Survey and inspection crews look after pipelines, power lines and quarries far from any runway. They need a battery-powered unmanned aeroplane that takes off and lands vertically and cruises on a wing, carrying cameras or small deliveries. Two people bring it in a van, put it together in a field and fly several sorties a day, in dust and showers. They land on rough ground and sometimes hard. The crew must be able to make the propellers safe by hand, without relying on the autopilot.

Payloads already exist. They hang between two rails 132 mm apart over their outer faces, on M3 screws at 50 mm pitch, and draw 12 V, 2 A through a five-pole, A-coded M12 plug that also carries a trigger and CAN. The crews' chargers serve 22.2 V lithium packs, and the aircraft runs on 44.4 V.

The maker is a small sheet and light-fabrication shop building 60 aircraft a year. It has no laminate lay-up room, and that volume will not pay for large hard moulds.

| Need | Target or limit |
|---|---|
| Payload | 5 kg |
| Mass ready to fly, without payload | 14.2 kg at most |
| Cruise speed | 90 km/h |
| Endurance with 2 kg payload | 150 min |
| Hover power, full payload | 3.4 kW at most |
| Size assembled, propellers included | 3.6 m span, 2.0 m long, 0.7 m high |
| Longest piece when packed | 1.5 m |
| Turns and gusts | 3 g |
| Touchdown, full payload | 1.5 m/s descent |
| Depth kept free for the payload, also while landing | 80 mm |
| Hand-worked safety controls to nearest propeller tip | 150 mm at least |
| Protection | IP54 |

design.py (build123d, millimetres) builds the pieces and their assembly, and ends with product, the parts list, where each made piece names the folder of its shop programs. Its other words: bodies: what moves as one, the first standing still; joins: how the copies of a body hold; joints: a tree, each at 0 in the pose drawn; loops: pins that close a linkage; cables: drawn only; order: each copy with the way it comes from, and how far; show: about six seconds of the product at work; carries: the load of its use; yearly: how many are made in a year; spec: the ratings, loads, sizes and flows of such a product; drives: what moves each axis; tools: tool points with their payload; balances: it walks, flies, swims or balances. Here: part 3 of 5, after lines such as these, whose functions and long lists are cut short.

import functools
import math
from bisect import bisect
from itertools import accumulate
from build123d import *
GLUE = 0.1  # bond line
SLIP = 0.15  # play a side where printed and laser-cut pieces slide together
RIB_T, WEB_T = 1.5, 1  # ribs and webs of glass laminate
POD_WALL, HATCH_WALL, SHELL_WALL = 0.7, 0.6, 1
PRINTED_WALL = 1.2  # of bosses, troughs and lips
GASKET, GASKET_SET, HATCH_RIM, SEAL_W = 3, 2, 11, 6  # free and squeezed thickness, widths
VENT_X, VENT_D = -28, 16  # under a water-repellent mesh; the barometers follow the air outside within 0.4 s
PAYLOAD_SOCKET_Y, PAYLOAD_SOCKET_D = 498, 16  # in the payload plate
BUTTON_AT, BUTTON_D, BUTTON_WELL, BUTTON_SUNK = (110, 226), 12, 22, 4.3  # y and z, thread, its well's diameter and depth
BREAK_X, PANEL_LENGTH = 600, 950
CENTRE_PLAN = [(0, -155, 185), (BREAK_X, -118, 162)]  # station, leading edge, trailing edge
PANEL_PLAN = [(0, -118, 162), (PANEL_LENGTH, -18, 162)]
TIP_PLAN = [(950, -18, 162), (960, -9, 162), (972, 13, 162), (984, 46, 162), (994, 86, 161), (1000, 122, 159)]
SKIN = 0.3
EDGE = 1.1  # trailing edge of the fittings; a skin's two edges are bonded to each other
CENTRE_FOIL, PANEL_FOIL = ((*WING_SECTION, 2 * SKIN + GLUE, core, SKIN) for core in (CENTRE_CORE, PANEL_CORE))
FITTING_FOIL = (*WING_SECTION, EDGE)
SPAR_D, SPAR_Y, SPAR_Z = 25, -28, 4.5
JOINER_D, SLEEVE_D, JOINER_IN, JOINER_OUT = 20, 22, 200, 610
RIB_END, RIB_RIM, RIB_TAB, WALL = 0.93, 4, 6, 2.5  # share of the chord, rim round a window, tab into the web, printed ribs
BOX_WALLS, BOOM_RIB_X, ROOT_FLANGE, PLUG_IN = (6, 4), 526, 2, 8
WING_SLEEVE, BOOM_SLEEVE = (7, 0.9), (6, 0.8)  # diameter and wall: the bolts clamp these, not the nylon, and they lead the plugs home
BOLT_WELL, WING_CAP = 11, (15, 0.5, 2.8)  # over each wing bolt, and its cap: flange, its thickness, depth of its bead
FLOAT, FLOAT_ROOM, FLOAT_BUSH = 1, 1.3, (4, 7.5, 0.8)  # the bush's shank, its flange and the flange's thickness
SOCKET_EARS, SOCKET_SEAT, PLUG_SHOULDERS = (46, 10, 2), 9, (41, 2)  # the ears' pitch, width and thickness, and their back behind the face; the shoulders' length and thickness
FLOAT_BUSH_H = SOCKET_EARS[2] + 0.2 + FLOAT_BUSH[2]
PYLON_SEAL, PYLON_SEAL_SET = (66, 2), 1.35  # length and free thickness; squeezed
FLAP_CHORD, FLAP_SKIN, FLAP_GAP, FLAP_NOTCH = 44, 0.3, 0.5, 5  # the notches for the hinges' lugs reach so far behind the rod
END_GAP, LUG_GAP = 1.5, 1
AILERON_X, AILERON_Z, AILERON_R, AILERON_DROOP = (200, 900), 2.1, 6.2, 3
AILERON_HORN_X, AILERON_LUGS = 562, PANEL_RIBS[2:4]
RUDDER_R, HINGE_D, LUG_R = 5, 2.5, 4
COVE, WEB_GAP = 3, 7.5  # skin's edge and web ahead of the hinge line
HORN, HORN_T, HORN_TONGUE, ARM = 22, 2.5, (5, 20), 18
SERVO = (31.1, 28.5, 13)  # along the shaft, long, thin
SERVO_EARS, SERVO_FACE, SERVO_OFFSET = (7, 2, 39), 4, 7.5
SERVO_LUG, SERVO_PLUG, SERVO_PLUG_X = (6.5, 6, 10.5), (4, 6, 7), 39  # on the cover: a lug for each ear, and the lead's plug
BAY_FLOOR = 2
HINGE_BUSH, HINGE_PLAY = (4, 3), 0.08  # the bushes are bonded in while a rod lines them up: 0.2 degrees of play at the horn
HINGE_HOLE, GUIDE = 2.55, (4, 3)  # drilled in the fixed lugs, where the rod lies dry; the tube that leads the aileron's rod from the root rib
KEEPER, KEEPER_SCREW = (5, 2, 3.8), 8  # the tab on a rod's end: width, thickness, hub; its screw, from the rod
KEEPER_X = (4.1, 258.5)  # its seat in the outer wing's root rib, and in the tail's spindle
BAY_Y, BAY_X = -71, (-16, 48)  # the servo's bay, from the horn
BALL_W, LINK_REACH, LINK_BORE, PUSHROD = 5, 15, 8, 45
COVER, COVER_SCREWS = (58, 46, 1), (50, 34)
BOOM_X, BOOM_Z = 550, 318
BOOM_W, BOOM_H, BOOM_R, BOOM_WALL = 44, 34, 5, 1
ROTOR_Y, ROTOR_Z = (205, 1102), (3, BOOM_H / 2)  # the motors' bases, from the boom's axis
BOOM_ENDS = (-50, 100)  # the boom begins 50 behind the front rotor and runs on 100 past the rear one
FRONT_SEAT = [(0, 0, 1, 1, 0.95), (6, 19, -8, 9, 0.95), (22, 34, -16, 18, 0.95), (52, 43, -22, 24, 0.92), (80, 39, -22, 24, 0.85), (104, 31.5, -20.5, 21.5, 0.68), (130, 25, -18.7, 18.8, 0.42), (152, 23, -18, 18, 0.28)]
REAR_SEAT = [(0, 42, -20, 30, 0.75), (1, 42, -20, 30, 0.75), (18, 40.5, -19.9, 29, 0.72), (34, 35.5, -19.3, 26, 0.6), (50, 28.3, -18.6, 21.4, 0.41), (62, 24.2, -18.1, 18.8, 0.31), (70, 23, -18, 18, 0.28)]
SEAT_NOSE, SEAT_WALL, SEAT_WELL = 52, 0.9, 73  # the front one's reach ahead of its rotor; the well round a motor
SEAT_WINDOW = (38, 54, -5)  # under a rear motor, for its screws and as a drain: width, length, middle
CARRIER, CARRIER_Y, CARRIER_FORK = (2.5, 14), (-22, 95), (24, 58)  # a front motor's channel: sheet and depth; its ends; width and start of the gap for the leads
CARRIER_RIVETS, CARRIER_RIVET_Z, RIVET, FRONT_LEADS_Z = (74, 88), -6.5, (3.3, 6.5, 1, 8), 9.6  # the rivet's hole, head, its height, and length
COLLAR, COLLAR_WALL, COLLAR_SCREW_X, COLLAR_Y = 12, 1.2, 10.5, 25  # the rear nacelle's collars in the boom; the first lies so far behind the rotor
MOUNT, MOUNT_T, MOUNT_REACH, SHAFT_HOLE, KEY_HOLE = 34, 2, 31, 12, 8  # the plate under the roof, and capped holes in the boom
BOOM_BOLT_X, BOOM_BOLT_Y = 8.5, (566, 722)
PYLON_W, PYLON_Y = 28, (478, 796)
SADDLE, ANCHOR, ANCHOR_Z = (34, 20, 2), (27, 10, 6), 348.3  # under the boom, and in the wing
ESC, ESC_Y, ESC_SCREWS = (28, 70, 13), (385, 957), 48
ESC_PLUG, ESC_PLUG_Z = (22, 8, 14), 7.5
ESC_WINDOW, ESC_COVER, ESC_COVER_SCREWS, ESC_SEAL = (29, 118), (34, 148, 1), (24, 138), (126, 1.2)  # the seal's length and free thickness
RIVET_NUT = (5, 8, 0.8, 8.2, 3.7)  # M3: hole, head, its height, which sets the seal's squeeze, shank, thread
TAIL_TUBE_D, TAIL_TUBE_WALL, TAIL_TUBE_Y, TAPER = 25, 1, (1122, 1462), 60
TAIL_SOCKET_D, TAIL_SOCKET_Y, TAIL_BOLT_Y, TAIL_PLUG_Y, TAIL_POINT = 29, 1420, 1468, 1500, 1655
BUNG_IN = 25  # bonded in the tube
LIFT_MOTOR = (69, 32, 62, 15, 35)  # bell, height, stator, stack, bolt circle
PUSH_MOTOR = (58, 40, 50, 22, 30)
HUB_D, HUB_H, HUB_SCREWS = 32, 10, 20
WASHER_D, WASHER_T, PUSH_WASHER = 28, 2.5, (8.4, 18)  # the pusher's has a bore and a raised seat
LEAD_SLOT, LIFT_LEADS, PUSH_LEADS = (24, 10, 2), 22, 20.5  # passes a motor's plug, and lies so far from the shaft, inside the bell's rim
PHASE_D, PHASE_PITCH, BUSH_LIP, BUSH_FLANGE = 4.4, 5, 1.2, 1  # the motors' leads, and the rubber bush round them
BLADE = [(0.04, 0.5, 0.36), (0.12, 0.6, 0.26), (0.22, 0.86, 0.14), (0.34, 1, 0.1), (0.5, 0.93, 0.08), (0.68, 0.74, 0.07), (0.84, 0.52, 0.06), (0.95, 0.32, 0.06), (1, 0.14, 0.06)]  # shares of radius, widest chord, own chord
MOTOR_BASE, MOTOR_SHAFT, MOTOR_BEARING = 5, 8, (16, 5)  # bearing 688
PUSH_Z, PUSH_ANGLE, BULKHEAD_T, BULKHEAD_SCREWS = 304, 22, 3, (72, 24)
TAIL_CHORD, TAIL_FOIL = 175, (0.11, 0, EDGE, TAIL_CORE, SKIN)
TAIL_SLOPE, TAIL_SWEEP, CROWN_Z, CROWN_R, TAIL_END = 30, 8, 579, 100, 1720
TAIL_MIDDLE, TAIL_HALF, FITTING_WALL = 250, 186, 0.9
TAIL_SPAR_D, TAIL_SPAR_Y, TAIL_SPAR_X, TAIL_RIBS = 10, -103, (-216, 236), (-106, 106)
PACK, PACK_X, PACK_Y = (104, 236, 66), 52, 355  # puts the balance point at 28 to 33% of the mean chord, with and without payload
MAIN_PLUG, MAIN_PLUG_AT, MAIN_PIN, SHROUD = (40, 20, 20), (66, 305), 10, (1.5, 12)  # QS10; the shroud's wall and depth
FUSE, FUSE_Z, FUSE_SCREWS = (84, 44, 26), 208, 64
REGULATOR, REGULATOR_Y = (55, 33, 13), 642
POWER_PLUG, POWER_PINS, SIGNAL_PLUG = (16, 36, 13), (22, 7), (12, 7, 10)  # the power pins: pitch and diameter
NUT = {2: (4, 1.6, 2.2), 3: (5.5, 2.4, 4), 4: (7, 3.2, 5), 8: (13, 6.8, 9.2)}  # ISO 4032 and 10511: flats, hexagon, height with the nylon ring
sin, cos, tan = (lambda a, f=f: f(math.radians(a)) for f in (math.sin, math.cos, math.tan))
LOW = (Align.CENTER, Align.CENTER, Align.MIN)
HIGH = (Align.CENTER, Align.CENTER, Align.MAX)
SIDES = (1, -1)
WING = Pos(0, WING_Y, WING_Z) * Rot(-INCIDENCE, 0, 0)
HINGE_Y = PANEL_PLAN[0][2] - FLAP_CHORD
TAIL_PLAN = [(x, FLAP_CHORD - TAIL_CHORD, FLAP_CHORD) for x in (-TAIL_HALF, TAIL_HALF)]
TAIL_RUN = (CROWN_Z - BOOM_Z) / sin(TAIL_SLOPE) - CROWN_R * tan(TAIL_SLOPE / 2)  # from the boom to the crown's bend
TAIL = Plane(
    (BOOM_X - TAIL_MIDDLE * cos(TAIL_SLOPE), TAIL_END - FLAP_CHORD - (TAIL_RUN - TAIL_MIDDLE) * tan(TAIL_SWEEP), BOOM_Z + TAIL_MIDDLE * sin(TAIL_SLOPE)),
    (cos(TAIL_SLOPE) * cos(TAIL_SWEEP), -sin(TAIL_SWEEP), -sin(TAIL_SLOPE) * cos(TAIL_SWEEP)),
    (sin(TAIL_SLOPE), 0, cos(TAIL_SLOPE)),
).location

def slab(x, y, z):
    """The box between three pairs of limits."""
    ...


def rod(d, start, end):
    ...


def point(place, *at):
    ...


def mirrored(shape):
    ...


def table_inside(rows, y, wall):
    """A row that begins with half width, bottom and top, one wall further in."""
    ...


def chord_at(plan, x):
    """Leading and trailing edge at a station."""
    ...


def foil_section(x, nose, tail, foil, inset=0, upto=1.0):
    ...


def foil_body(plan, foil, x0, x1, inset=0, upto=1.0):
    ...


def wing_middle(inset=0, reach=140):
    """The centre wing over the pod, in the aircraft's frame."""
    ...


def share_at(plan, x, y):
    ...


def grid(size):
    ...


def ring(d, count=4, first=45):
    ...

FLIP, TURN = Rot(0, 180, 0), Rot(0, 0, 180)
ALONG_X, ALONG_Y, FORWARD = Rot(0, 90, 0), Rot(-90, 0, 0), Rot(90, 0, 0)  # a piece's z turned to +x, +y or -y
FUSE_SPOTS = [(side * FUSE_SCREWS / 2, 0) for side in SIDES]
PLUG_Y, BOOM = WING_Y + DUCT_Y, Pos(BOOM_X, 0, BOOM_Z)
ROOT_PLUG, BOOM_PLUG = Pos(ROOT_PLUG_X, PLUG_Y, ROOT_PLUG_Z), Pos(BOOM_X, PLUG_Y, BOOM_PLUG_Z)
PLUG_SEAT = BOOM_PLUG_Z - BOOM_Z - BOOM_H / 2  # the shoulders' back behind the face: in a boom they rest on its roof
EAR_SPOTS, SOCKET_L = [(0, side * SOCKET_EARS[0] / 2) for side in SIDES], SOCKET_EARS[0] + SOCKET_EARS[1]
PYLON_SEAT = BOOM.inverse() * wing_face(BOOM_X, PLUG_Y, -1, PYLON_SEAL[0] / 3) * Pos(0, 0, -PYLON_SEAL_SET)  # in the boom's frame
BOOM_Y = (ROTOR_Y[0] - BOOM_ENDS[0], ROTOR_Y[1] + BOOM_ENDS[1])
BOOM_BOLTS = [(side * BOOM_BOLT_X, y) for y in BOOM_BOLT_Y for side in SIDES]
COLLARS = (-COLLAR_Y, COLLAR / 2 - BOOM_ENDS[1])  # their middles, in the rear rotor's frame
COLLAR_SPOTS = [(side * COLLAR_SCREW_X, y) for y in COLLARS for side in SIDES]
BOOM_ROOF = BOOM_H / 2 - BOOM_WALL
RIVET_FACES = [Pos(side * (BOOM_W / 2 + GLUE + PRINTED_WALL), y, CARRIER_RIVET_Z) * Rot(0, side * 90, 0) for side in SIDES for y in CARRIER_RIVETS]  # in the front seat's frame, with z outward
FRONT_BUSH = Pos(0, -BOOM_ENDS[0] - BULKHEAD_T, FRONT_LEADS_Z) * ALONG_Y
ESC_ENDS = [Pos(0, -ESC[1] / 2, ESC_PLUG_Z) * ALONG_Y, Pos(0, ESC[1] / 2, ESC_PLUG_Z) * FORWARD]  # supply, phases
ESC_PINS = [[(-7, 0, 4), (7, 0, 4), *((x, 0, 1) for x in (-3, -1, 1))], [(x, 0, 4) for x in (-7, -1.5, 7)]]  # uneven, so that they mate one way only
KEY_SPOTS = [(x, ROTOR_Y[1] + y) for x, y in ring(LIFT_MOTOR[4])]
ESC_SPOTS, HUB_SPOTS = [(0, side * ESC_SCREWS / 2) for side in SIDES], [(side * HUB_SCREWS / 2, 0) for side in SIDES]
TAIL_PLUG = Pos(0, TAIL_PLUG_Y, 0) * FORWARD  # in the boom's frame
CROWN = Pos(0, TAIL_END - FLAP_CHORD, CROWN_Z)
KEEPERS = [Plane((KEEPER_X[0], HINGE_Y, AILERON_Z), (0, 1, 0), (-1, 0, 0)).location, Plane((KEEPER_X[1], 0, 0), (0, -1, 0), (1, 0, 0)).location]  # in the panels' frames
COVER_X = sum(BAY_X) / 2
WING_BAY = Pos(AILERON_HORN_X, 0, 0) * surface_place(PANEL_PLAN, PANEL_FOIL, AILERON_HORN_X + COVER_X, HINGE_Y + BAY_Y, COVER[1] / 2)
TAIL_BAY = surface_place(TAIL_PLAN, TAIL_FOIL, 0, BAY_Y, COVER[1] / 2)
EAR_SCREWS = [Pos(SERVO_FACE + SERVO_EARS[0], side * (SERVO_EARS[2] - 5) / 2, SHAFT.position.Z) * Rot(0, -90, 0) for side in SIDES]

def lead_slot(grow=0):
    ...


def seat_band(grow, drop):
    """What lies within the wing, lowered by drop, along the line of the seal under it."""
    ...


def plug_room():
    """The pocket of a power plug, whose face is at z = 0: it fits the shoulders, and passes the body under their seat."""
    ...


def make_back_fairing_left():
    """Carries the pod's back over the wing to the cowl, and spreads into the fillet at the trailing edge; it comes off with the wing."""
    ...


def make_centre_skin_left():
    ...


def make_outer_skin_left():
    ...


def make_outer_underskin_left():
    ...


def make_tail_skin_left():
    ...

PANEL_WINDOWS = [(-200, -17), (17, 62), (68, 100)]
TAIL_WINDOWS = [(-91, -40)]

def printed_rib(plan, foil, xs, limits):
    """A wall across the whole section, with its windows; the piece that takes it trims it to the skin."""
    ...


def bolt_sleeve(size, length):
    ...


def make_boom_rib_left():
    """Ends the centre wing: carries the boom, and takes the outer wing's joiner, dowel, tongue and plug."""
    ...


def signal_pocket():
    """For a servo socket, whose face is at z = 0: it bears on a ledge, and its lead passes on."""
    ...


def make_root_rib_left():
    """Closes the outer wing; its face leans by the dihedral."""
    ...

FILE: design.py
def servo_rib(plan, foil, horn_x, hinge_y, bay, spar, windows):
    """Two walls on the spar, and between them the frame that takes the cover with its servo; the lead's spare length lies inside."""
    x0, x1 = (horn_x + x for x in BAY_X)
    reach = SERVO[1] / 2 + SERVO_LUG[1] + 0.6
    screws = [bay * Pos(COVER_X + x, y, 0) for x, y in grid(COVER_SCREWS)]
    with BuildPart() as part:
        add(printed_rib(plan, foil, (x0, x0 + WALL), windows))
        add(printed_rib(plan, foil, (x1 - WALL, x1), windows))
        add(bay * slab(BAY_X, (-COVER[1] / 2 - 3, COVER[1] / 2 + 3), (-3, COVER[2] + BAY_FLOOR)))
        with Locations(screws):
            Cylinder(2.8, 8, align=LOW)
        add(foil_body(plan, foil, x0, x1, SKIN + GLUE, RIB_END), mode=Mode.INTERSECT)
        add(slab((x0, x1), (hinge_y - WEB_GAP - WEB_T, 300), (-40, 40)), mode=Mode.SUBTRACT)
        with Locations(bay * Pos(COVER_X, 0, COVER[2])):
            Box(COVER[0] + 0.4, COVER[1] + 0.4, 6, align=HIGH, mode=Mode.SUBTRACT)
        add(bay * slab((-3, SERVO_FACE + SERVO[0] + 1), (-reach, reach), (0, 8)), mode=Mode.SUBTRACT)
        add(bay * slab((0, SERVO_PLUG_X + 3), (-13, 13), (0, 8)), mode=Mode.SUBTRACT)  # plug
        with Locations(screws):
            Cylinder(0.85, 8, align=LOW, mode=Mode.SUBTRACT)
        add(rod(spar[2] + 2 * GLUE, (x0, *spar[:2]), (x1, *spar[:2])), mode=Mode.SUBTRACT)
    return part.part


@functools.cache
def make_wing_servo_rib_left():
    with BuildPart() as part:
        add(servo_rib(PANEL_PLAN, PANEL_FOIL, AILERON_HORN_X, HINGE_Y, WING_BAY, (0, SPAR_Z, JOINER_D), PANEL_WINDOWS[:2]))
        with BuildSketch(Plane.YZ.offset(AILERON_HORN_X + BAY_X[0])):  # the middle hinge
            with Locations((HINGE_Y, AILERON_Z)):
                Circle(LUG_R)
                Rectangle(WEB_GAP + WEB_T + 1, 2 * LUG_R, align=(Align.MAX, Align.CENTER))
                Circle(HINGE_HOLE / 2, mode=Mode.SUBTRACT)
        extrude(amount=WALL)
    return part.part


@functools.cache
def make_tail_servo_rib_left():
    return servo_rib(TAIL_PLAN, TAIL_FOIL, 0, 0, TAIL_BAY, (TAIL_SPAR_Y, 0, TAIL_SPAR_D), TAIL_WINDOWS)


@functools.cache
def make_servo_cover_left():
    """The servo is screwed to its two lugs by the ears, and comes out with it."""
    length, width, high = SERVO_LUG
    with BuildPart() as cover:
        with BuildSketch():
            with Locations((COVER_X, 0)):
                RectangleRounded(*COVER[:2], 2)
                with Locations(*grid(COVER_SCREWS)):
                    Circle(1.2, mode=Mode.SUBTRACT)
            with Locations((0, SERVO_OFFSET)):
                RectangleRounded(HORN_T + 1.5, 20, 1, mode=Mode.SUBTRACT)
        extrude(amount=COVER[2])
        with Locations([(SERVO_FACE + sum(SERVO_EARS[:2]) + length / 2, side * (SERVO[1] / 2 + SLIP + width / 2), COVER[2]) for side in SIDES]):
            Box(length, width, high, align=LOW)
        with Locations(EAR_SCREWS):
            Cylinder(0.85, SERVO_EARS[1] + length, align=HIGH, mode=Mode.SUBTRACT)
    return cover.part


@functools.cache
def make_wing_tip_left():
    start = PANEL_LENGTH - PLUG_IN
    with BuildPart() as tip:
        add(Solid.make_loft([foil_section(*row, FITTING_FOIL) for row in TIP_PLAN]))
        add(foil_body([(start, *TIP_PLAN[0][1:]), TIP_PLAN[0]], PANEL_FOIL, start, PANEL_LENGTH, SKIN + GLUE, RIB_END))
        rows = [(start - 1, *TIP_PLAN[0][1:]), *((x - 1, nose + 1, tail) for x, nose, tail in TIP_PLAN[:-2])]
        loft([Face(foil_section(*row, PANEL_FOIL, inset, 0.88)) for row, inset in zip(rows, (1.5, 1.5, 1, 1, 1))], ruled=True, mode=Mode.SUBTRACT)
    return tip.part


def flap_lean(radius):
    """Of the flanks, which run from the round nose to the trailing edge."""
    return math.degrees(math.asin((radius - FLAP_SKIN - GLUE / 2) / FLAP_CHORD))


def flap_section(radius, inset=0, thinnest=0):
    """A round nose about the hinge, and two flanks, as far aft as they lie so far apart."""
    lean, r = flap_lean(radius), radius - inset
    end = min(FLAP_CHORD, (r - thinnest / 2) / sin(lean))
    high = (r - end * sin(lean)) / cos(lean)
    with BuildSketch() as section:
        with BuildLine():
            nose = CenterArc((0, 0), r, 90 - lean, 180 + 2 * lean)
            Polyline(nose @ 1, (end, -high), (end, high), nose @ 0)
        make_face()
    return section.sketch


def bush_seat(x, way):
    """On the hinge line, with z into the rib and x aft."""
    return Plane((x, 0, 0), (0, 1, 0), (way, 0, 0)).location


def lug_notch(x):
    return x - RIB_T / 2 - LUG_GAP, x + RIB_T / 2 + LUG_GAP


# Along each surface, from its horn: its ends, and between them the sides of the notches for the lugs. A rib stands at each of these, and some hold a bush.
AILERON_EDGES = sorted([
    *(x + way * END_GAP - AILERON_HORN_X for x, way in zip(AILERON_X, SIDES)),
    *(edge for x in AILERON_LUGS for edge in lug_notch(x - AILERON_HORN_X)),
    BAY_X[0] - FLAP_GAP, BAY_X[0] + WALL + FLAP_GAP,
])
RUDDER_EDGES = sorted([*(side * (TAIL_HALF - END_GAP) for side in SIDES), *(edge for x in TAIL_RIBS for edge in lug_notch(x))])
AILERON_SEATS, RUDDER_SEATS = ([bush_seat(x, SIDES[k % 2]) for k, x in enumerate(edges)] for edges in (AILERON_EDGES, RUDDER_EDGES))
BUSHED = (0, 4, 7), (2, 3)  # of an aileron's ribs, and of a ruddervator's


def make_rod_keeper():
    """Bonded on a hinge rod's end. Its screw holds the dry rod in and keeps it from turning; pliers draw the rod by the hub, and the surface comes off."""
    w, thick, hub = KEEPER
    with BuildPart() as keeper:
        with BuildSketch():
            with Locations((KEEPER_SCREW / 2, 0)):
                SlotCenterToCenter(KEEPER_SCREW, w)
        extrude(amount=thick)
        Cylinder(w / 2, hub, align=LOW)
        Hole(HINGE_D / 2 + GLUE)
        with Locations((KEEPER_SCREW, 0)):
            Hole(1.2)
    return keeper.part


def keeper_room():
    """The recess over a keeper's seat, and the hole for its screw."""
    with BuildPart() as room:
        with BuildSketch():
            with Locations((KEEPER_SCREW / 2, 0)):
                SlotCenterToCenter(KEEPER_SCREW, KEEPER[0] + 2)
        extrude(amount=10)
        with Locations((KEEPER_SCREW, 0)):
            Cylinder(0.85, 7, align=HIGH)
    return room.part


def make_hinge_bush():
    with BuildPart() as bush:
        Cylinder(HINGE_BUSH[0] / 2, HINGE_BUSH[1], align=LOW)
        Hole((HINGE_D + HINGE_PLAY) / 2)
    return bush.part


def flap_skin(radius, edges):
    """One sheet round the nose, with a notch for each lug and a slot for the horn; its two edges are bonded to each other."""
    with BuildPart() as skin:
        with BuildSketch(Plane.YZ.offset(edges[0])):
            add(flap_section(radius))
            add(flap_section(radius, FLAP_SKIN), mode=Mode.SUBTRACT)
        extrude(amount=edges[-1] - edges[0])
        add([slab(xs, (-10, FLAP_NOTCH), (-10, 10)) for xs in zip(edges[1:-1:2], edges[2::2])], mode=Mode.SUBTRACT)
        add(slab((-HORN_T / 2 - GLUE, HORN_T / 2 + GLUE), (HORN_TONGUE[0] - GLUE, HORN_TONGUE[1] + GLUE), (-10, 0)), mode=Mode.SUBTRACT)
    return skin.part


def flap_rib(radius):
    """Its outer face lies on z = 0, about the hinge line."""
    with BuildPart() as part:
        with BuildSketch():
            add(flap_section(radius, FLAP_SKIN + GLUE, RIB_T))
            Circle(HINGE_BUSH[0] / 2 + GLUE, mode=Mode.SUBTRACT)
        extrude(amount=RIB_T)
    return part.part


def horn(radius):
    """Its shoulders bear on the lower skin, and its tongue reaches through it to the upper one."""
    with BuildPart() as part:
        with BuildSketch(Plane.YZ):
            Polygon((1.5, 0), (1.5, -9), (-3.1, 1.2 - HORN), (2.5, -HORN - 2.2), (HORN_TONGUE[1] + 3, -6), (HORN_TONGUE[1] + 3, 0), align=None)
            with Locations((0, -HORN)):
                Circle(3.4)
                Circle(1.1, mode=Mode.SUBTRACT)
            add(flap_section(radius, -GLUE), mode=Mode.SUBTRACT)
            tops = [(y, (radius - FLAP_SKIN - GLUE) / cos(flap_lean(radius)) - y * tan(flap_lean(radius))) for y in HORN_TONGUE[::-1]]
            Polygon(*((y, -radius - 1) for y in HORN_TONGUE), *tops, align=None)
        extrude(amount=HORN_T / 2, both=True)
    return part.part


@functools.cache
def make_aileron_skin_left():
    return flap_skin(AILERON_R, AILERON_EDGES)


def make_aileron_rib():
    return flap_rib(AILERON_R)


def make_aileron_horn():
    return horn(AILERON_R)


def make_ruddervator_skin():
    return flap_skin(RUDDER_R, RUDDER_EDGES)


def make_ruddervator_rib():
    return flap_rib(RUDDER_R)


def make_ruddervator_horn():
    return horn(RUDDER_R)


# ======== Booms


def boom_section(inset=0):
    return RectangleRounded(BOOM_W - 2 * inset, BOOM_H - 2 * inset, BOOM_R - inset)


def boom_holes():
    """x, y and diameter in the roof, and in the floor."""
    collars = [(x, ROTOR_Y[1] - y) for x, y in COLLAR_SPOTS]
    covers = [(x, middle + y) for middle in ESC_Y for x, y in grid(ESC_COVER_SCREWS)]
    roof = [(BOOM_BOLTS, BOOM_SLEEVE[0] + 2 * GLUE), (KEY_SPOTS, 4.5), ([(0, ROTOR_Y[1])], SHAFT_HOLE)]
    floor = [(BOOM_BOLTS, 4.5), (KEY_SPOTS, KEY_HOLE), (collars, 3.4), (covers, RIVET_NUT[0])]
    return [[(x, y, d) for spots, d in face for x, y in spots] for face in (roof, floor)]


def boom_windows():
    """In the roof, for the plug and for the rear lead bush's flange; and in the floor, for the speed controllers."""
    with BuildSketch() as roof:
        with Locations((0, PLUG_Y)):
            RectangleRounded(POWER_PLUG[0] + 1, POWER_PLUG[1] + 1, 2.5)
        with Locations((0, ROTOR_Y[1] - LIFT_LEADS)):
            add(lead_slot(BUSH_LIP))
    with BuildSketch() as floor:
        with Locations([(0, y) for y in ESC_Y]):
            RectangleRounded(*ESC_WINDOW, 5)
    return roof.sketch, floor.sketch


def make_boom():
    with BuildPart() as boom:
        with BuildSketch(Plane.XZ.offset(-BOOM_Y[0])):
            boom_section()
            RectangleRounded(BOOM_W - 2 * BOOM_WALL, BOOM_H - 2 * BOOM_WALL, BOOM_R - BOOM_WALL, mode=Mode.SUBTRACT)
        extrude(amount=BOOM_Y[0] - BOOM_Y[1])
        for side, holes, windows in zip(SIDES, boom_holes(), boom_windows()):
            with BuildSketch():
                for x, y, d in holes:
                    with Locations((x, y)):
                        Circle(d / 2)
                add(windows)
            extrude(amount=side * BOOM_H, mode=Mode.SUBTRACT)
        with Locations([Pos(0, ROTOR_Y[0] + y, CARRIER_RIVET_Z) * ALONG_X for y in CARRIER_RIVETS]):
            Cylinder(RIVET[0] / 2, 2 * BOOM_W, mode=Mode.SUBTRACT)
    return boom.part


def make_controller_cover():
    """Carries a lift controller, and gives its heat to the rotor's wash."""
    with BuildPart() as cover:
        with BuildSketch():
            RectangleRounded(*ESC_COVER[:2], 4)
            with Locations(*grid(ESC_COVER_SCREWS), *ESC_SPOTS):
                Circle(1.7, mode=Mode.SUBTRACT)
        extrude(amount=-ESC_COVER[2])
    return cover.part


def make_controller_gasket():
    with BuildPart() as gasket:
        with BuildSketch():
            RectangleRounded(ESC_COVER[0], ESC_SEAL[0], 4)
            RectangleRounded(*ESC_WINDOW, 5, mode=Mode.SUBTRACT)
        extrude(amount=ESC_SEAL[1])
    return gasket.part


def make_boom_saddle():
    """Spreads two bolts' pull under the boom's floor."""
    with BuildPart() as saddle:
        with BuildSketch():
            RectangleRounded(*SADDLE[:2], 4)
            with Locations([(side * BOOM_BOLT_X, 0) for side in SIDES]):
                Circle(2.25, mode=Mode.SUBTRACT)
        extrude(amount=-SADDLE[2])
    return saddle.part


def make_boom_sleeve():
    """Stands on the boom's floor and guides a bolt past the wiring; it enters the wing before the plug's pins meet."""
    return bolt_sleeve(BOOM_SLEEVE, ANCHOR_Z - BOOM_Z + BOOM_ROOF)


def make_boom_anchor():
    """Lies on the floor of its pocket in the boom rib; two bolts draw it onto their sleeves."""
    with BuildPart() as anchor:
        with BuildSketch():
            RectangleRounded(*ANCHOR[:2], 1)
            with Locations([(side * BOOM_BOLT_X, 0) for side in SIDES]):
                Circle(2, mode=Mode.SUBTRACT)  # M4
        extrude(amount=ANCHOR[2])
    return anchor.part


@functools.cache
def make_pylon_left():
    """Fills the gap between boom and wing, rises to the leading edge, and holds the boom's plug and the seal round it."""
    length, foot, wall = PYLON_Y[1] - PYLON_Y[0], BOOM_H / 2, PRINTED_WALL
    wing = BOOM.inverse() * WING
    nose = point(wing, BOOM_X, chord_at(CENTRE_PLAN, BOOM_X)[0], 0)
    with BuildSketch(Plane.YZ) as over:
        with BuildLine():
            ramp = Spline((PYLON_Y[0] - 1, foot + 1), (nose.Y + 2, nose.Z - 1.5), tangents=((1, 0.25), (1, 0.3)))
            Polyline(ramp @ 1, (nose.Y + 20, nose.Z), (PYLON_Y[1] + 1, nose.Z - 8), (PYLON_Y[1] + 1, 60), (PYLON_Y[0] - 1, 60), ramp @ 0)
        make_face()
    with BuildPart() as hollow:  # under the ramp
        with BuildSketch(Plane.XY.offset(foot)):
            with Locations((0, PYLON_Y[0] + 35)):
                SlotOverall(62, PYLON_W - 2 * wall, rotation=90)
        extrude(amount=30)
        extrude(Pos(0, 0, -wall - 0.2) * over.sketch, PYLON_W, both=True, mode=Mode.SUBTRACT)
    with BuildPart() as pylon:
        with BuildSketch(Plane.XY.offset(foot)):
            with Locations((0, sum(PYLON_Y) / 2)):
                SlotOverall(length, PYLON_W, rotation=90)
            for y0, y1, rail in ((nose.Y + 6, BOOM_BOLT_Y[0] - 7, 2), (BOOM_BOLT_Y[0] + 7, PLUG_Y - PYLON_SEAL[0] / 2 - 5, 6), (BOOM_BOLT_Y[1] + 7, PYLON_Y[1] - 5, 2)):
                with Locations((0, (y0 + y1) / 2)):
                    RectangleRounded(PYLON_W - 2 * rail, y1 - y0, 12 - rail, mode=Mode.SUBTRACT)
            with Locations(*BOOM_BOLTS):
                Circle(BOOM_SLEEVE[0] / 2 + GLUE, mode=Mode.SUBTRACT)
        extrude(amount=30)
        extrude(over.sketch, PYLON_W, both=True, mode=Mode.SUBTRACT)
        add([hollow.part, BOOM.inverse() * BOOM_PLUG * plug_room(), wing * foil_body(CENTRE_PLAN, CENTRE_FOIL, BOOM_X - PYLON_W, BOOM_X + PYLON_W)], mode=Mode.SUBTRACT)
        with Locations(PYLON_SEAT):
            Box(2 * PYLON_W, PYLON_SEAL[0] + 2 * SLIP, 5, align=LOW, mode=Mode.SUBTRACT)
    return pylon.part


def make_pylon_gasket():
    """Seals the boom's connector against the wing's lower skin, round the window for the socket."""
    with BuildPart() as gasket:
        with BuildSketch():
            RectangleRounded(PYLON_W, PYLON_SEAL[0], 2)
            RectangleRounded(POWER_PLUG[0] + 2 * FLOAT_ROOM + 1, SOCKET_L + 2 * FLOAT_ROOM, 1, mode=Mode.SUBTRACT)
        extrude(amount=PYLON_SEAL[1])
    return gasket.part


def seat_body(rows, origin, start, end, wall=0):
    """A motor's seat from start to end, one wall in, lofted through ovals; its rows count from origin."""
    sections = []
    for y in (start + (end - start) * (1 - cos(6 * k)) / 2 for k in range(31)):
        half, bottom, top, share = table_inside(rows, abs(y - origin), wall)
        with BuildSketch() as oval:
            RectangleRounded(2, 2, share)
            scale(by=(half, (top - bottom) / 2, 1))
        sections.append(Pos(0, y, (top + bottom) / 2) * FORWARD * oval.wire())
    return Solid.make_loft(sections)


def seat_shell(body, room, floor, start):
    """A shell with a well for the motor down to floor, less the boom, which runs through it from start toward +y."""
    with BuildPart() as shell:
        add(body)
        add(room - rod(SEAT_WELL + 2 * SEAT_WALL, (0, 0, floor), (0, 0, 50)), mode=Mode.SUBTRACT)
        add(rod(SEAT_WELL, (0, 0, floor - 1), (0, 0, 50)), mode=Mode.SUBTRACT)
        with BuildSketch(Plane.XZ.offset(-start)):
            boom_section(-GLUE)
        extrude(amount=start - 200, mode=Mode.SUBTRACT)
    return shell.part


def carrier_section(grow=0):
    """A channel, open downward, whose back lies at z = 0."""
    (t, deep), width = CARRIER, BOOM_W - 2 * (BOOM_WALL + GLUE)
    with BuildSketch() as section:
        with Locations((0, -deep - grow)):
            RectangleRounded(width + 2 * grow, 2 * (deep + 2 * grow), 2 * t + grow)
            RectangleRounded(width - 2 * (t + grow), 2 * (deep - t), t - grow, mode=Mode.SUBTRACT)
            Rectangle(2 * width, 2 * deep, align=(Align.CENTER, Align.MAX), mode=Mode.SUBTRACT)
    return section.sketch


def carrier_openings():
    """In its back: for the motor's shaft, and the gap through which the leads go down."""
    with BuildSketch() as openings:
        Circle(SHAFT_HOLE / 2)
        with Locations((0, CARRIER_FORK[1])):
            RectangleRounded(CARRIER_FORK[0], CARRIER_Y[1], 8, align=(Align.CENTER, Align.MIN))
    return openings.sketch


def make_motor_carrier():
    """Holds a front motor low, ahead of the boom; its flanges are bonded and riveted in the boom's mouth. 110 N of thrust strain it to 30 MPa."""
    with BuildPart() as carrier:
        with BuildSketch(Plane.XZ.offset(-CARRIER_Y[0])):
            add(carrier_section())
        extrude(amount=CARRIER_Y[0] - CARRIER_Y[1])
        extrude(carrier_openings(), -CARRIER[0], mode=Mode.SUBTRACT)
        with Locations(*ring(LIFT_MOTOR[4])):
            Hole(2.25, CARRIER[0])
        with Locations([Pos(0, y, CARRIER_RIVET_Z - ROTOR_Z[0]) * ALONG_X for y in CARRIER_RIVETS]):
            Cylinder(RIVET[0] / 2, BOOM_W, mode=Mode.SUBTRACT)
    return carrier.part


def collar(y):
    """A ring that fits the boom's bore, with two bosses on its floor."""
    with BuildPart() as part:
        with BuildSketch(Plane.XZ.offset(-y)):
            boom_section(BOOM_WALL + GLUE)
        extrude(amount=COLLAR / 2, both=True)
        chamfer(part.edges().group_by(Axis.Y)[-1], 0.4)
        with BuildSketch(Plane.XZ.offset(-y)):
            boom_section(BOOM_WALL + GLUE + COLLAR_WALL)
        extrude(amount=COLLAR / 2, both=True, mode=Mode.SUBTRACT)
        with Locations([(side * COLLAR_SCREW_X, y, GLUE - BOOM_ROOF) for side in SIDES]):
            Cylinder(3.8, 6.5, align=LOW)
    return part.part


def collar_holes(spots):
    """For the inserts."""
    return [rod(4, (x, y, -BOOM_ROOF), (x, y, 5.6 - BOOM_ROOF)) for x, y in spots]


def make_front_nacelle():
    """A spoon round the front motor that runs out on the boom. Its bulkhead closes the boom's mouth; the holes for the motor's screws drain it."""
    mouth, nose, end = -BOOM_ENDS[0], -SEAT_NOSE, FRONT_SEAT[-1][0] - SEAT_NOSE
    with BuildPart() as room:
        add(seat_body(FRONT_SEAT, nose, nose + 2, CARRIER_RIVETS[0] - 7, SEAT_WALL))
        add(slab((-50, 50), (mouth - BULKHEAD_T, mouth + 2), (-30, 30)), mode=Mode.SUBTRACT)
    with BuildPart() as part:
        add(seat_shell(seat_body(FRONT_SEAT, nose, nose + 0.3, end), room.part, ROTOR_Z[0] + 4, mouth))
        with BuildSketch(Plane(FRONT_BUSH)):
            add(lead_slot(BUSH_LIP + 0.4))
        extrude(amount=-20, mode=Mode.SUBTRACT)
        extrude(FRONT_BUSH * lead_slot(), BULKHEAD_T, mode=Mode.SUBTRACT)
        extrude(Pos(0, mouth, ROTOR_Z[0]) * FORWARD * carrier_section(GLUE), 2 * BULKHEAD_T, mode=Mode.SUBTRACT)
        with Locations(*ring(LIFT_MOTOR[4])):
            Cylinder(KEY_HOLE / 2, 30, align=HIGH, mode=Mode.SUBTRACT)
        with Locations(RIVET_FACES):
            Cylinder(RIVET[1] / 2 + 0.75, 12, align=LOW, mode=Mode.SUBTRACT)
            Cylinder(RIVET[0] / 2 + GLUE, 4, mode=Mode.SUBTRACT)
    return part.part


def make_rear_seat():
    """A sleeve on the boom that swells round the rear motor's foot."""
    reach, (w, l, y) = REAR_SEAT[-1][0], SEAT_WINDOW
    with BuildPart() as seat:
        add(seat_shell(seat_body(REAR_SEAT, 0, -reach, reach), seat_body(REAR_SEAT, 0, 18 - reach, reach - 18, SEAT_WALL), ROTOR_Z[1] - 2, -reach))
        with BuildSketch():
            with Locations((0, y)):
                RectangleRounded(w, l, 6)
        extrude(amount=-BOOM_H, mode=Mode.SUBTRACT)
    return seat.part


def make_rear_nacelle():
    """Holds the tail tube in the boom by two collars, so that the nylon only bears between the two tubes, and tapers aft, which is -y here."""
    bore, mouth, stop = TAIL_TUBE_D + 2 * GLUE, BOOM_ENDS[1], TAIL_TUBE_Y[0] - ROTOR_Y[1]
    end, socket = mouth + TAPER, bore + 2 * SHELL_WALL

    def taper(inset):
        with BuildPart() as cone:
            with BuildSketch(Plane.XZ.offset(mouth)):
                boom_section(inset)
            with BuildSketch(Plane.XZ.offset(end)):
                RectangleRounded(socket + 0.4 - 2 * inset, socket + 0.4 - 2 * inset, socket / 2 + 0.1 - inset)
            loft()
        return cone.part

    with BuildPart() as part:
        add(taper(0))
        add(taper(SHELL_WALL) & slab((-30, 30), (-mouth - 2, 22 - end), (-20, 20)), mode=Mode.SUBTRACT)
        add([*map(collar, COLLARS), rod(socket, (0, 2 - stop, 0), (0, 10 - end, 0))])
        for y in COLLARS:
            with BuildSketch(Plane.XZ.offset(-y)):
                boom_section(BOOM_WALL + GLUE + COLLAR_WALL / 2)
            extrude(amount=1.5, both=True)
        add([rod(5, (side * 17, -stop, 0), (side * 17, -mouth - 3, 0)) for side in SIDES], mode=Mode.SUBTRACT)  # lets the powder out
        add(rod(bore, (0, -stop, 0), (0, -end, 0)), mode=Mode.SUBTRACT)
        add(rod(bore - 4, (0, 2 - stop, 0), (0, -stop, 0)), mode=Mode.SUBTRACT)
        add(collar_holes(COLLAR_SPOTS), mode=Mode.SUBTRACT)
    return part.part


def make_motor_mount():
    """Lies under the boom's roof, which the motor's four screws clamp between it and the motor, and holds the lead bush."""
    with BuildPart() as mount:
        with BuildSketch():
            with Locations((0, MOUNT_REACH)):
                RectangleRounded(MOUNT, MOUNT / 2 + MOUNT_REACH, 3, align=(Align.CENTER, Align.MAX))
            with Locations((0, LIFT_LEADS)):
                add(lead_slot(), mode=Mode.SUBTRACT)
            Circle(SHAFT_HOLE / 2, mode=Mode.SUBTRACT)
            with Locations(*ring(LIFT_MOTOR[4])):
                Circle(2.25, mode=Mode.SUBTRACT)
        extrude(amount=-MOUNT_T)
    return mount.part


def make_lead_bush():
    """A rubber plug that seals a lead slot and grips the three leads; its flange lies under z = 0, and at a rear lift motor the base holds it down.
    The one in the tail frame has thinner leads, and is filled with silicone."""
    with BuildPart() as bush:
        extrude(lead_slot(GLUE), BULKHEAD_T)
        chamfer(bush.edges().group_by(Axis.Z)[-1], 0.4)
        extrude(lead_slot(BUSH_LIP), -BUSH_FLANGE)
        with GridLocations(PHASE_PITCH, 0, 3, 1):  # a knife cut from one side to each hole lets the lead in, and the slot closes it
            Hole(PHASE_D / 2 - 0.2)
    return bush.part


def make_tail_bung():
    """Ends the tail tube, and holds the tail's bolt and its socket; it is bonded with the tail bolted on, which clocks it."""
    d, neck = TAIL_TUBE_D - 2 * (TAIL_TUBE_WALL + GLUE), TAIL_TUBE_Y[1]
    with BuildPart() as bung:
        add([rod(d, (0, neck - BUNG_IN, 0), (0, neck, 0)), rod(TAIL_TUBE_D, (0, neck, 0), (0, TAIL_PLUG_Y, 0))])
        chamfer(bung.edges().sort_by(Axis.Y)[:: len(bung.edges()) - 1], 0.4)
        add(rod(d - 2.4, (0, neck - BUNG_IN, 0), (0, TAIL_PLUG_Y - 1.5, 0)) - TAIL_PLUG * slab((-7.5, 7.5), (-5, 5), (0, SIGNAL_PLUG[2] + 1.5)), mode=Mode.SUBTRACT)
        with Locations((0, TAIL_BOLT_Y, 0)):
            Cylinder(3.5, d - 1)
            Cylinder(1.7, 2 * d, mode=Mode.SUBTRACT)
        add(TAIL_PLUG * signal_pocket(), mode=Mode.SUBTRACT)
    return bung.part


def make_lift_washer():
    with BuildPart() as washer:
        Cylinder(WASHER_D / 2, WASHER_T, align=LOW)
        chamfer(washer.edges().sort_by(Axis.Z)[-1], 0.5)
        with Locations([(x, y, WASHER_T) for x, y in HUB_SPOTS]):
            Hole(1.7)
    return washer.part


def make_pusher_washer():
    bore, seat = (d / 2 for d in PUSH_WASHER)
    with BuildPart() as washer:
        with BuildSketch(Plane.XZ):
            Polygon((bore, 0), (WASHER_D / 2, 0), (WASHER_D / 2, WASHER_T), (seat, 2 * WASHER_T), (bore, 2 * WASHER_T), align=None)
        revolve(axis=Axis.Z)
    return washer.part


# ======== Tail


def tail_socket(way, spar_end):
    """In the panel's frame, at its lower (1) or upper (-1) end: the spigot for the skin, what stays solid behind it, and the bores."""
    end = way * TAIL_HALF
    box = share_at(TAIL_PLAN, 0, -WEB_GAP - WEB_T - 0.5)
    spigot = foil_body(TAIL_PLAN, TAIL_FOIL, *sorted((end - way * PLUG_IN, end + way * 0.5)), SKIN + GLUE, box)
    solid = [
        slab((end - way * 5, end + way * 2), (-200, 200), (-20, 20)),
        rod(TAIL_SPAR_D + 3, (end, TAIL_SPAR_Y, 0), (spar_end + way * 2, TAIL_SPAR_Y, 0)),
        slab((end, spar_end), (TAIL_SPAR_Y - 1, TAIL_SPAR_Y + 1), (-20, 20)),
        slab((end, end + way * (PLUG_IN + 3)), (-3, 3), (-20, 20)),
    ]
    bores = [
        foil_body(TAIL_PLAN, TAIL_FOIL, *sorted((end - way * (PLUG_IN + 1), end + way * 3)), SKIN + GLUE + 1.2, box - 0.012)
        - slab((end - way * 20, end + way * 20), (TAIL_SPAR_Y - 7, TAIL_SPAR_Y + 7), (-20, 20)),
        rod(TAIL_SPAR_D + 2 * GLUE, (end - way * 20, TAIL_SPAR_Y, 0), (spar_end + way * 0.3, TAIL_SPAR_Y, 0)),
        rod(HINGE_D + 2 * SLIP, (end - way, 0, 0), (end + way * (PLUG_IN + 0.3), 0, 0)),
    ]
    return spigot, solid, bores

@functools.cache
def make_tail_root_left():
    """Plugs on the tail tube, and carries the panel's lower end."""
    tail = BOOM.inverse() * TAIL
    keeper = tail * KEEPERS[1]
    spigot, solid, bores = tail_socket(1, TAIL_SPAR_X[1])
    r, end = TAIL_SOCKET_D / 2, TAIL_PLUG_Y
    down = Vector(cos(TAIL_SLOPE), 0, -sin(TAIL_SLOPE))

    def spindle(inset, start, point):
        with BuildPart() as body:
            with BuildSketch():
                with BuildLine():
                    flank = RadiusArc((r - inset, end + 30), (1.5, point), -650)
                    Polyline(flank @ 1, (0, point), (0, start), (r - inset - 1, start), (r - inset, start + 6), flank @ 0)
                make_face()
            revolve(axis=Axis.Y)
        return body.part

    def fin(inset, upto, short):
        return split(tail * foil_body(TAIL_PLAN, TAIL_FOIL, TAIL_HALF + bool(inset), TAIL_HALF + 110, inset, upto), Plane(-down * short, z_dir=down), Keep.BOTTOM, mode=Mode.PRIVATE)

    with BuildPart() as root:
        add([fin(0, 1, 0), spindle(0, TAIL_SOCKET_Y, TAIL_POINT), tail * spigot])
        with Locations((0, TAIL_BOLT_Y, 0)):
            Cylinder(4, TAIL_SOCKET_D + 1)
        add(fin(FITTING_WALL, 0.9, r + 1).cut(*(tail * s for s in solid)), mode=Mode.SUBTRACT)
        add([tail * bore for bore in bores], mode=Mode.SUBTRACT)
        add(spindle(1.2, end + 4, TAIL_POINT - 16), mode=Mode.SUBTRACT)
        with BuildPart(mode=Mode.PRIVATE) as boss:  # for the hinge rod's keeper
            add(keeper * slab((-5, KEEPER_SCREW + 5), (-5, 5), (-5.5, 10)))
            add(spindle(0.6, end + 4, TAIL_POINT - 8), mode=Mode.INTERSECT)
        add([boss.part, tail * rod(HINGE_D + 2.2, (TAIL_HALF + 1, 0, 0), (KEEPER_X[1], 0, 0))])
        add([keeper * keeper_room(), tail * rod(HINGE_D + 2 * SLIP, (TAIL_HALF - 1, 0, 0), (KEEPER_X[1], 0, 0))], mode=Mode.SUBTRACT)
        add(tail * rod(5, (TAIL_HALF - 1, 8, 0), (TAIL_HALF + 4, 8, 0)), mode=Mode.SUBTRACT)  # lets the powder out behind the rod
        add(rod(TAIL_TUBE_D + 2 * SLIP, (0, TAIL_SOCKET_Y, 0), (0, end, 0)), mode=Mode.SUBTRACT)
        add(rod(8, (0, end + 45, 0), Vector(0, end + 45, 0) - down * 24), mode=Mode.SUBTRACT)  # servo lead
        add(rod(TAIL_TUBE_D - 4, (0, end, 0), (0, end + 8, 0)), mode=Mode.SUBTRACT)  # the hand-mated plug and its spare lead go back through this
        with Locations((0, TAIL_BOLT_Y, 0)):
            Cylinder(1.7, 2 * TAIL_SOCKET_D, mode=Mode.SUBTRACT)
    return root.part


def make_tail_crown():
    """Joins the two panels over a flat."""
    tail = CROWN.inverse() * TAIL
    flat = BOOM_X - TAIL_RUN * cos(TAIL_SLOPE) - CROWN_R * sin(TAIL_SLOPE)
    bend = Axis((flat, 0, -CROWN_R), (0, 1, 0))

    def half(inset, upto):
        section = Face(foil_section(0, *TAIL_PLAN[0][1:], TAIL_FOIL, inset, upto))
        with BuildPart() as body:
            extrude(section, flat, dir=(1, 0, 0))
            revolve(Pos(flat, 0, 0) * section, bend, TAIL_SLOPE)
            loft([(Pos(flat, 0, 0) * section).rotate(bend, TAIL_SLOPE), tail * Pos(-TAIL_HALF, 0, 0) * section], ruled=True)
        return body.part

    spigot, solid, bores = tail_socket(-1, TAIL_SPAR_X[0])
    web = slab((-1, point(tail, -TAIL_HALF, 0, 0).X - 25), (-62 - FITTING_WALL / 2, -62 + FITTING_WALL / 2), (-100, 20))  # halves the thin walls' span
    with BuildPart() as crown:
        add([half(0, 1), tail * spigot])
        add(half(FITTING_WALL, 0.92).cut(web, *(tail * s for s in solid)), mode=Mode.SUBTRACT)
        add([tail * bore for bore in bores], mode=Mode.SUBTRACT)
        mirror(about=Plane.YZ)
    return crown.part


# ======== Pieces of the right side


def make_centre_skin_right():
    return mirrored(make_centre_skin_left())


def make_outer_skin_right():
    return mirrored(make_outer_skin_left())


def make_back_fairing_right():
    return mirrored(make_back_fairing_left())


def make_outer_underskin_right():
    return mirrored(make_outer_underskin_left())


def make_tail_skin_right():
    return mirrored(make_tail_skin_left())


def make_boom_rib_right():
    return mirrored(make_boom_rib_left())


def make_root_rib_right():
    return mirrored(make_root_rib_left())


def make_wing_servo_rib_right():
    return mirrored(make_wing_servo_rib_left())


def make_tail_servo_rib_right():
    return mirrored(make_tail_servo_rib_left())


def make_servo_cover_right():
    return mirrored(make_servo_cover_left())


def make_wing_tip_right():
    return mirrored(make_wing_tip_left())


def make_aileron_skin_right():
    return mirrored(make_aileron_skin_left())


def make_pylon_right():
    return mirrored(make_pylon_left())


def make_tail_root_right():
    return mirrored(make_tail_root_left())


# ======== Bought units


def make_carbon_tube(d, bore, start, end, edge=0.4):
    """Along x."""
    with BuildPart() as tube:
        with BuildSketch(Plane.YZ.offset(start)):
            Circle(d / 2)
            if bore:
                Circle(bore / 2, mode=Mode.SUBTRACT)
        extrude(amount=end - start)
        chamfer([e for e in tube.edges().filter_by(GeomType.CIRCLE) if e.radius > d / 2 - 0.01], edge)
    return tube.part


def bearing_heights(motor):
    return 1, motor[1] - 6 - MOTOR_BEARING[1]


def make_motor_base(motor):
    _, high, _, _, bolts = motor
    with BuildPart() as base:
        with BuildSketch():
            Circle(bolts / 2 + 6.5)
            with PolarLocations(bolts / 2 + 6, 4):
                RectangleRounded(15, 15, 3, mode=Mode.SUBTRACT)
            with Locations(*ring(bolts)):
                Circle(2, mode=Mode.SUBTRACT)  # M4
        extrude(amount=MOTOR_BASE)
        Cylinder(11, high - 6, align=LOW)
        Cylinder(6.5, high, align=LOW, mode=Mode.SUBTRACT)
        for z, length in zip((0, bearing_heights(motor)[1]), (1 + MOTOR_BEARING[1], MOTOR_BEARING[1])):
            with Locations((0, 0, z)):
                Cylinder(MOTOR_BEARING[0] / 2, length, align=LOW, mode=Mode.SUBTRACT)
    return base.part


def make_motor_stator(motor):
    """24 wound teeth."""
    _, high, d, stack, _ = motor
    with BuildPart() as stator:
        with Locations((0, 0, (high + 1) / 2)):
            Cylinder(d / 2, stack)
            Cylinder(d / 2 - 2, high - 11)
            Cylinder(11, high, mode=Mode.SUBTRACT)
            with PolarLocations(d / 2, 24, 7.5):
                Box(0.4 * d, 1.2, high, mode=Mode.SUBTRACT)
    return stator.part


def make_motor_bearing():
    with BuildPart() as bearing:
        Cylinder(MOTOR_BEARING[0] / 2, MOTOR_BEARING[1], align=LOW)
        Hole(MOTOR_SHAFT / 2)
    return bearing.part


def motor_bell(motor):
    """The magnet ring, its spoked top, and the shaft with a collar beyond each bearing."""
    d, high, stator, _, _ = motor
    r, shaft, gap = d / 2, MOTOR_SHAFT / 2 - 0.02, stator / 2 + 0.25
    with BuildPart() as bell:
        with BuildSketch(Plane.XZ):
            Polygon((0, -1), (5, -1), (5, 0.95), (shaft, 0.95), (shaft, high - 5.95), (5, high - 5.95), (5, high - 4.8), (14, high - 4.8), (14, high - 4), (gap, high - 4.5), (gap, 6), (r, 6), (r, high - 4),
                    (r - 2, high - 2), (HUB_D / 2 - 1, high - 1), (HUB_D / 2 - 1, high), (0, high), align=None)
        revolve(axis=Axis.Z)
        with BuildSketch(Plane.XY.offset(high)):
            with PolarLocations((HUB_D / 2 + gap - 1) / 2, 6, 30):
                RectangleRounded(gap - HUB_D / 2 - 3, 15, 2.5)
        extrude(amount=-5, mode=Mode.SUBTRACT)
    return bell.part


def make_lift_bell():
    with BuildPart() as bell:
        add(motor_bell(LIFT_MOTOR))
        with Locations((0, 0, LIFT_MOTOR[1])):
            Cylinder(2, 6, align=LOW)
            with Locations(*HUB_SPOTS):
                Cylinder(1.5, 4.5, align=HIGH, mode=Mode.SUBTRACT)  # M3
    return bell.part


PUSH_STUD = HUB_H + 2 * WASHER_T + NUT[8][2] + 2


def make_pusher_bell():
    with BuildPart() as bell:
        add(motor_bell(PUSH_MOTOR))
        with Locations((0, 0, PUSH_MOTOR[1])):
            Cylinder(MOTOR_SHAFT / 2, PUSH_STUD, align=LOW)  # M8
        chamfer(bell.edges().sort_by(Axis.Z)[-1], 0.7)
    return bell.part


def make_propeller(size, holes):
    """Two blades that pull toward +z when they turn clockwise."""
    d, pitch, widest = size
    sections = []
    for share, width, thick in BLADE:
        r, chord = share * d / 2, width * widest
        twist = math.degrees(math.atan2(pitch, 2 * math.pi * r)) * min(1, share / BLADE[2][0]) ** 2
        sections.append(Pos(r, 0, HUB_H / 2) * Rot(-twist, 0, 0) * foil_section(0, -0.45 * chord, 0.55 * chord, (thick, 0.03 * min(1, 4 * share), EDGE)))
    blade = Solid.make_loft(sections)
    with BuildPart() as propeller:
        Cylinder(HUB_D / 2, HUB_H, align=LOW)
        add([blade, TURN * blade])
        for x, bore in holes:
            with Locations((x, 0, HUB_H)):
                Cylinder(bore / 2, HUB_H, align=HIGH, mode=Mode.SUBTRACT)
    return propeller.part


def make_speed_controller():
    """A finned case on a heat plate, with a socket for supply and throttle at one end and one for the phases at the other."""
    w, length, high = ESC
    with BuildPart() as controller:
        with BuildSketch():
            RectangleRounded(w, length, 2)
        extrude(amount=high)
        with Locations((0, 0, high)):
            with GridLocations(4, 0, 6, 1):
                Box(2, length - 20, 2, align=HIGH, mode=Mode.SUBTRACT)
        with Locations(*ESC_SPOTS):
            Cylinder(1.5, 6.5, align=LOW, mode=Mode.SUBTRACT)  # M3
        for end, pins in zip(ESC_ENDS, ESC_PINS):
            add([end * rod(d - 0.04, (x, y, 0), (x, y, ESC_PLUG[2] / 2 + 0.5)) for x, y, d in pins], mode=Mode.SUBTRACT)
    return controller.part


def make_hole_cap():
    """A closed grommet; its flange lies under z = 0, and its bead snaps through the boom's floor."""
    r = KEY_HOLE / 2
    with BuildPart() as cap:
        with BuildSketch(Plane.XZ):
            Polygon((0, -1), (r + 1, -1), (r + 1.5, 0), (r, 0), (r, BOOM_WALL), (r + 0.5, BOOM_WALL), (r - 0.5, 3), (r - 1.2, 3), (r - 1.2, 0), (0, 0), align=None)
        revolve(axis=Axis.Z)
    return cap.part


def make_wing_cap():
    """A soft plug with a round bead, which seals although the skin slopes; its flange lies on z = 0."""
    (flange, thick, bead), r = WING_CAP, BOLT_WELL / 2
    with BuildPart() as cap:
        with BuildSketch(Plane.XZ):
            Polygon((0, thick), (flange / 2, thick), (flange / 2, 0), (r - 0.5, 0), (r - 0.5, 1.5 - bead), (r + 0.2, 0.7 - bead), (r + 0.2, -0.7 - bead), (r - 0.5, -1.4 - bead), (r - 1.6, -1.4 - bead), (r - 1.6, -0.5), (0, -0.5), align=None)
        revolve(axis=Axis.Z)
    return cap.part


def make_rivet_nut():
    """Its head lies on z = 0; the fold behind the wall and the wider bore there are left out"""
    hole, head, high, shank, _ = RIVET_NUT
    with BuildPart() as nut:
        Cylinder(head / 2, high, align=LOW)
        Cylinder(hole / 2, shank, align=HIGH)
        Hole(1.5)  # M3
    return nut.part


def make_blind_rivet():
    """Its head lies on z = 0; the bulb behind the wall is left out"""
    hole, head, high, length = RIVET
    with BuildPart() as rivet:
        Cylinder(head / 2, high, align=LOW)
        fillet(rivet.edges().sort_by(Axis.Z)[-1], 0.8 * high)
        Cylinder(hole / 2, length - 1.5, align=HIGH)
        Hole(0.9)
    return rivet.part


def make_servo_case():
    """About its shaft, which lies along x."""
    tall, long, thin = SERVO
    ears_x, ears_t, ears = SERVO_EARS
    with BuildPart() as case:
        with BuildSketch(Plane.YZ.offset(SERVO_FACE)):
            with Locations((-SERVO_OFFSET, 0)):
                RectangleRounded(long, thin, 1)
        extrude(amount=tall)
        with BuildSketch(Plane.YZ.offset(SERVO_FACE + ears_x)):
            with Locations((-SERVO_OFFSET, 0)):
                RectangleRounded(ears, thin, 1)
                with GridLocations(ears - 5, 0, 2, 1):
                    Circle(1.1, mode=Mode.SUBTRACT)
        extrude(amount=ears_t)
        add([rod(5.1, (SERVO_FACE, 0, 0), (SERVO_FACE + 6, 0, 0)), rod(8.1, (SERVO_FACE + 4, 0, 0), (SERVO_FACE + 6.1, 0, 0))], mode=Mode.SUBTRACT)
    return case.part


def make_servo_output():
    """The output gear, its splined shaft and the arm."""
    with BuildPart() as output:
        with BuildSketch(Plane.YZ):
            Circle(3.5)
            Polygon((-3.2, 0), (-2.4, -ARM), (2.4, -ARM), (3.2, 0), align=None)
            with Locations((0, -ARM)):
                Circle(2.5)
                Circle(1, mode=Mode.SUBTRACT)  # M2
        extrude(amount=HORN_T / 2, both=True)
        add([rod(7, (0, 0, 0), (SERVO_FACE - 1, 0, 0)), rod(5, (0, 0, 0), (SERVO_FACE + 6, 0, 0)), rod(8, (SERVO_FACE + 4.05, 0, 0), (SERVO_FACE + 6.05, 0, 0))])
    return output.part


def make_link_ball():
    with BuildPart() as ball:
        with BuildSketch():
            Circle(BALL_W / 2 - 0.1)
            Rectangle(BALL_W, 3.2)
            with Locations((0, 1.05)):
                Rectangle(2 * BALL_W, BALL_W, align=(Align.CENTER, Align.MIN), mode=Mode.INTERSECT)
        revolve(axis=Axis.X)
    return ball.part


def make_link_housing():
    """Its shank points along z."""
    with BuildPart() as housing:
        with Locations(ALONG_X):
            Cylinder(3.8, 3)
        add(Pos(0, 0, 2) * Solid.make_cone(1.4, 2.2, 4))
        add(rod(4.4, (0, 0, 6), (0, 0, LINK_REACH)))
        with Locations(ALONG_X):
            Sphere(BALL_W / 2 - 0.05, mode=Mode.SUBTRACT)
        add(rod(2, (0, 0, LINK_REACH - LINK_BORE), (0, 0, LINK_REACH)), mode=Mode.SUBTRACT)  # M2
    return housing.part


def connector(size, pins, male, play=0.06):
    """A plug lies under z = 0 and its pins rise into the socket over it; pins are (x, y, diameter)."""
    with BuildPart() as half:
        with BuildSketch():
            RectangleRounded(*size[:2], min(2, size[1] / 7))
        extrude(amount=-size[2] if male else size[2])
        for x, y, d in pins:
            with Locations((x, y)):
                Cylinder((d + play * (not male)) / 2, size[2] / 2 + 0.5 * (not male), align=LOW, mode=Mode.ADD if male else Mode.SUBTRACT)
    return half.part


def make_wing_connector(male):
    """Two power contacts and seven signal contacts, set so that it goes together one way only. The power pins' points draw the socket over before the shorter signal pins meet."""
    (w, l, high), (pitch, d) = POWER_PLUG, POWER_PINS
    signal = [(x, y, 1.2) for x, ys in ((-3, (-4.5, -1.5, 1.5, 4.5)), (3, (-3, 0, 3))) for y in ys]
    power = [(0, way * pitch / 2, d) for way in SIDES]
    with BuildPart() as half:
        add(connector(POWER_PLUG, power + signal, male))
        if male:
            chamfer([e for e in half.edges().group_by(Axis.Z)[-1] if e.radius > d / 3], 1.2)
            with Locations((0, 0, 3.5)):
                Box(w, pitch - d - 1, high, align=LOW, mode=Mode.SUBTRACT)
            with BuildSketch(Plane.XY.offset(-PLUG_SEAT)):
                RectangleRounded(w, PLUG_SHOULDERS[0], 2)
            extrude(amount=PLUG_SHOULDERS[1])
        else:
            with Locations([(x, y) for x, y, _ in power]):
                Cone(d / 2 + 0.8, d / 2, 0.8, align=LOW, mode=Mode.SUBTRACT)
            with BuildSketch(Plane.XY.offset(SOCKET_SEAT)):
                SlotCenterToCenter(*SOCKET_EARS[:2], rotation=90)
                with Locations(*EAR_SPOTS):
                    Circle(FLOAT_BUSH[0] / 2 + FLOAT, mode=Mode.SUBTRACT)
            extrude(amount=-SOCKET_EARS[2])
    return half.part


def make_float_bush():
    """Stands on its ear's seat; the shank is longer than the ear is thick, so that the screw clamps only the bush."""
    shank, flange, thick = FLOAT_BUSH
    with BuildPart() as bush:
        Cylinder(shank / 2, FLOAT_BUSH_H, align=LOW)
        with Locations((0, 0, FLOAT_BUSH_H)):
            Cylinder(flange / 2, thick, align=HIGH)
        Hole(1.2)
    return bush.part


def make_servo_connector(male):
    """Mated by hand before the outer wing or the tail is pushed home."""
    return connector(SIGNAL_PLUG, [(x, 0, 1.2) for x in (-3.5, -1, 3.5)], male, -0.04)


def make_lead_connector(male):
    return connector(SERVO_PLUG, [(0, y, 0.8) for y in (-2, -0.6, 2)], male, 0)


def make_main_connector(male):
    """The pins lie sunk in a shroud under z = 0. The other half, which is on the live side, has a nose with one cut corner that enters it one way only."""
    (w, l, length), (wall, deep) = MAIN_PLUG, SHROUD
    with BuildPart() as half:
        with BuildSketch():
            RectangleRounded(w, l, 2)
        extrude(amount=-length if male else length)
        with BuildSketch() as nose:
            Rectangle(*(size - 2 * wall - 2 * GLUE * (not male) for size in (w, l)))
            chamfer(nose.vertices().sort_by_distance((w, l, 0))[0], 4)
        extrude(amount=-deep, mode=Mode.SUBTRACT if male else Mode.ADD)
        with Locations([(way * w / 4, 0, -deep) for way in SIDES]):  # its split contacts grip
            Cylinder(MAIN_PIN / 2 - 0.02 * (not male), deep - 2 * male, align=LOW, mode=Mode.ADD if male else Mode.SUBTRACT)
    return half.part


def make_arming_plug():
    """Its two contacts are bridged inside; fingers pull it by the grooves."""
    with BuildPart() as plug:
        add(make_main_connector(True))
        with Locations([(side * MAIN_PLUG[0] / 2, 0, 4 - MAIN_PLUG[2]) for side in SIDES]):
            Cylinder(2.5, MAIN_PLUG[1], rotation=(90, 0, 0), mode=Mode.SUBTRACT)
    return plug.part


def make_fuse_box():
    """Bus bars and bolt-down fuses under a cover; the supply comes in at the front, and the branches leave at the ends."""
    with BuildPart() as holder:
        with BuildSketch():
            RectangleRounded(*FUSE[:2], 4)
        extrude(amount=FUSE[2])
        fillet(holder.edges().group_by(Axis.Z)[-1], 2)
        with Locations(*FUSE_SPOTS):
            Cylinder(1.5, 6, align=LOW, mode=Mode.SUBTRACT)  # M3
    return holder.part


def make_regulator():
    with BuildPart() as unit:
        with BuildSketch():
            RectangleRounded(*REGULATOR[:2], 2)
        extrude(amount=REGULATOR[2])
        with Locations((0, 0, REGULATOR[2])), GridLocations(0, 4, 1, 7):
            Box(REGULATOR[0] - 10, 2, 2, align=HIGH, mode=Mode.SUBTRACT)
    return unit.part


def make_seat_seal():
    """Foam tape, laid in the saddle's groove."""
    with BuildPart() as seal:
        add(seat_band(0, GASKET_SET))
        add(Pos(0, 0, GASKET - GASKET_SET) * wing_middle(), mode=Mode.SUBTRACT)
    return seal.part


def make_vent_patch():
    with BuildPart() as patch:
        Cylinder(VENT_D / 2 + 4.5, 0.4, align=LOW)
    return patch.part


def make_stop_button():
    """Its bezel bears on its well's floor at z = 0."""
    with BuildPart() as button:
        Cylinder(BUTTON_D / 2, 20, align=LOW)  # M12 x 0.75
        Cylinder(BUTTON_D / 2 + 1.5, 1.5, align=HIGH)
        Cylinder(BUTTON_D / 2 - 1.5, 3.5, align=HIGH)
    return button.part


def make_payload_socket():
    """M12, coding A, five contacts; its flange bears on the plate's inside at z = 0, and the plug comes from +z."""
    with BuildPart() as socket:
        with Locations((0, 0, -9)):
            Cylinder(PAYLOAD_SOCKET_D / 2, 19, align=LOW)  # M16 x 1.5
        Cylinder(10, 3, align=HIGH)
        with BuildSketch(Plane.XY.offset(10)):
            Circle(6)
            Circle(4.2, mode=Mode.SUBTRACT)
            with Locations((0, 0), *ring(5.5)):
                Circle(0.5)
        extrude(amount=-9, mode=Mode.SUBTRACT)
    return socket.part


def make_panel_nut(d, flats, high):
    with BuildPart() as nut:
        with BuildSketch():
            hexagon(flats)
            Circle(d / 2, mode=Mode.SUBTRACT)
        extrude(amount=high)
    return nut.part


def make_battery_pack():
    with BuildPart() as pack:
        Box(*PACK, align=(Align.CENTER, Align.MIN, Align.MIN))
        fillet(pack.edges().filter_by(Axis.Y), 5)
    return pack.part
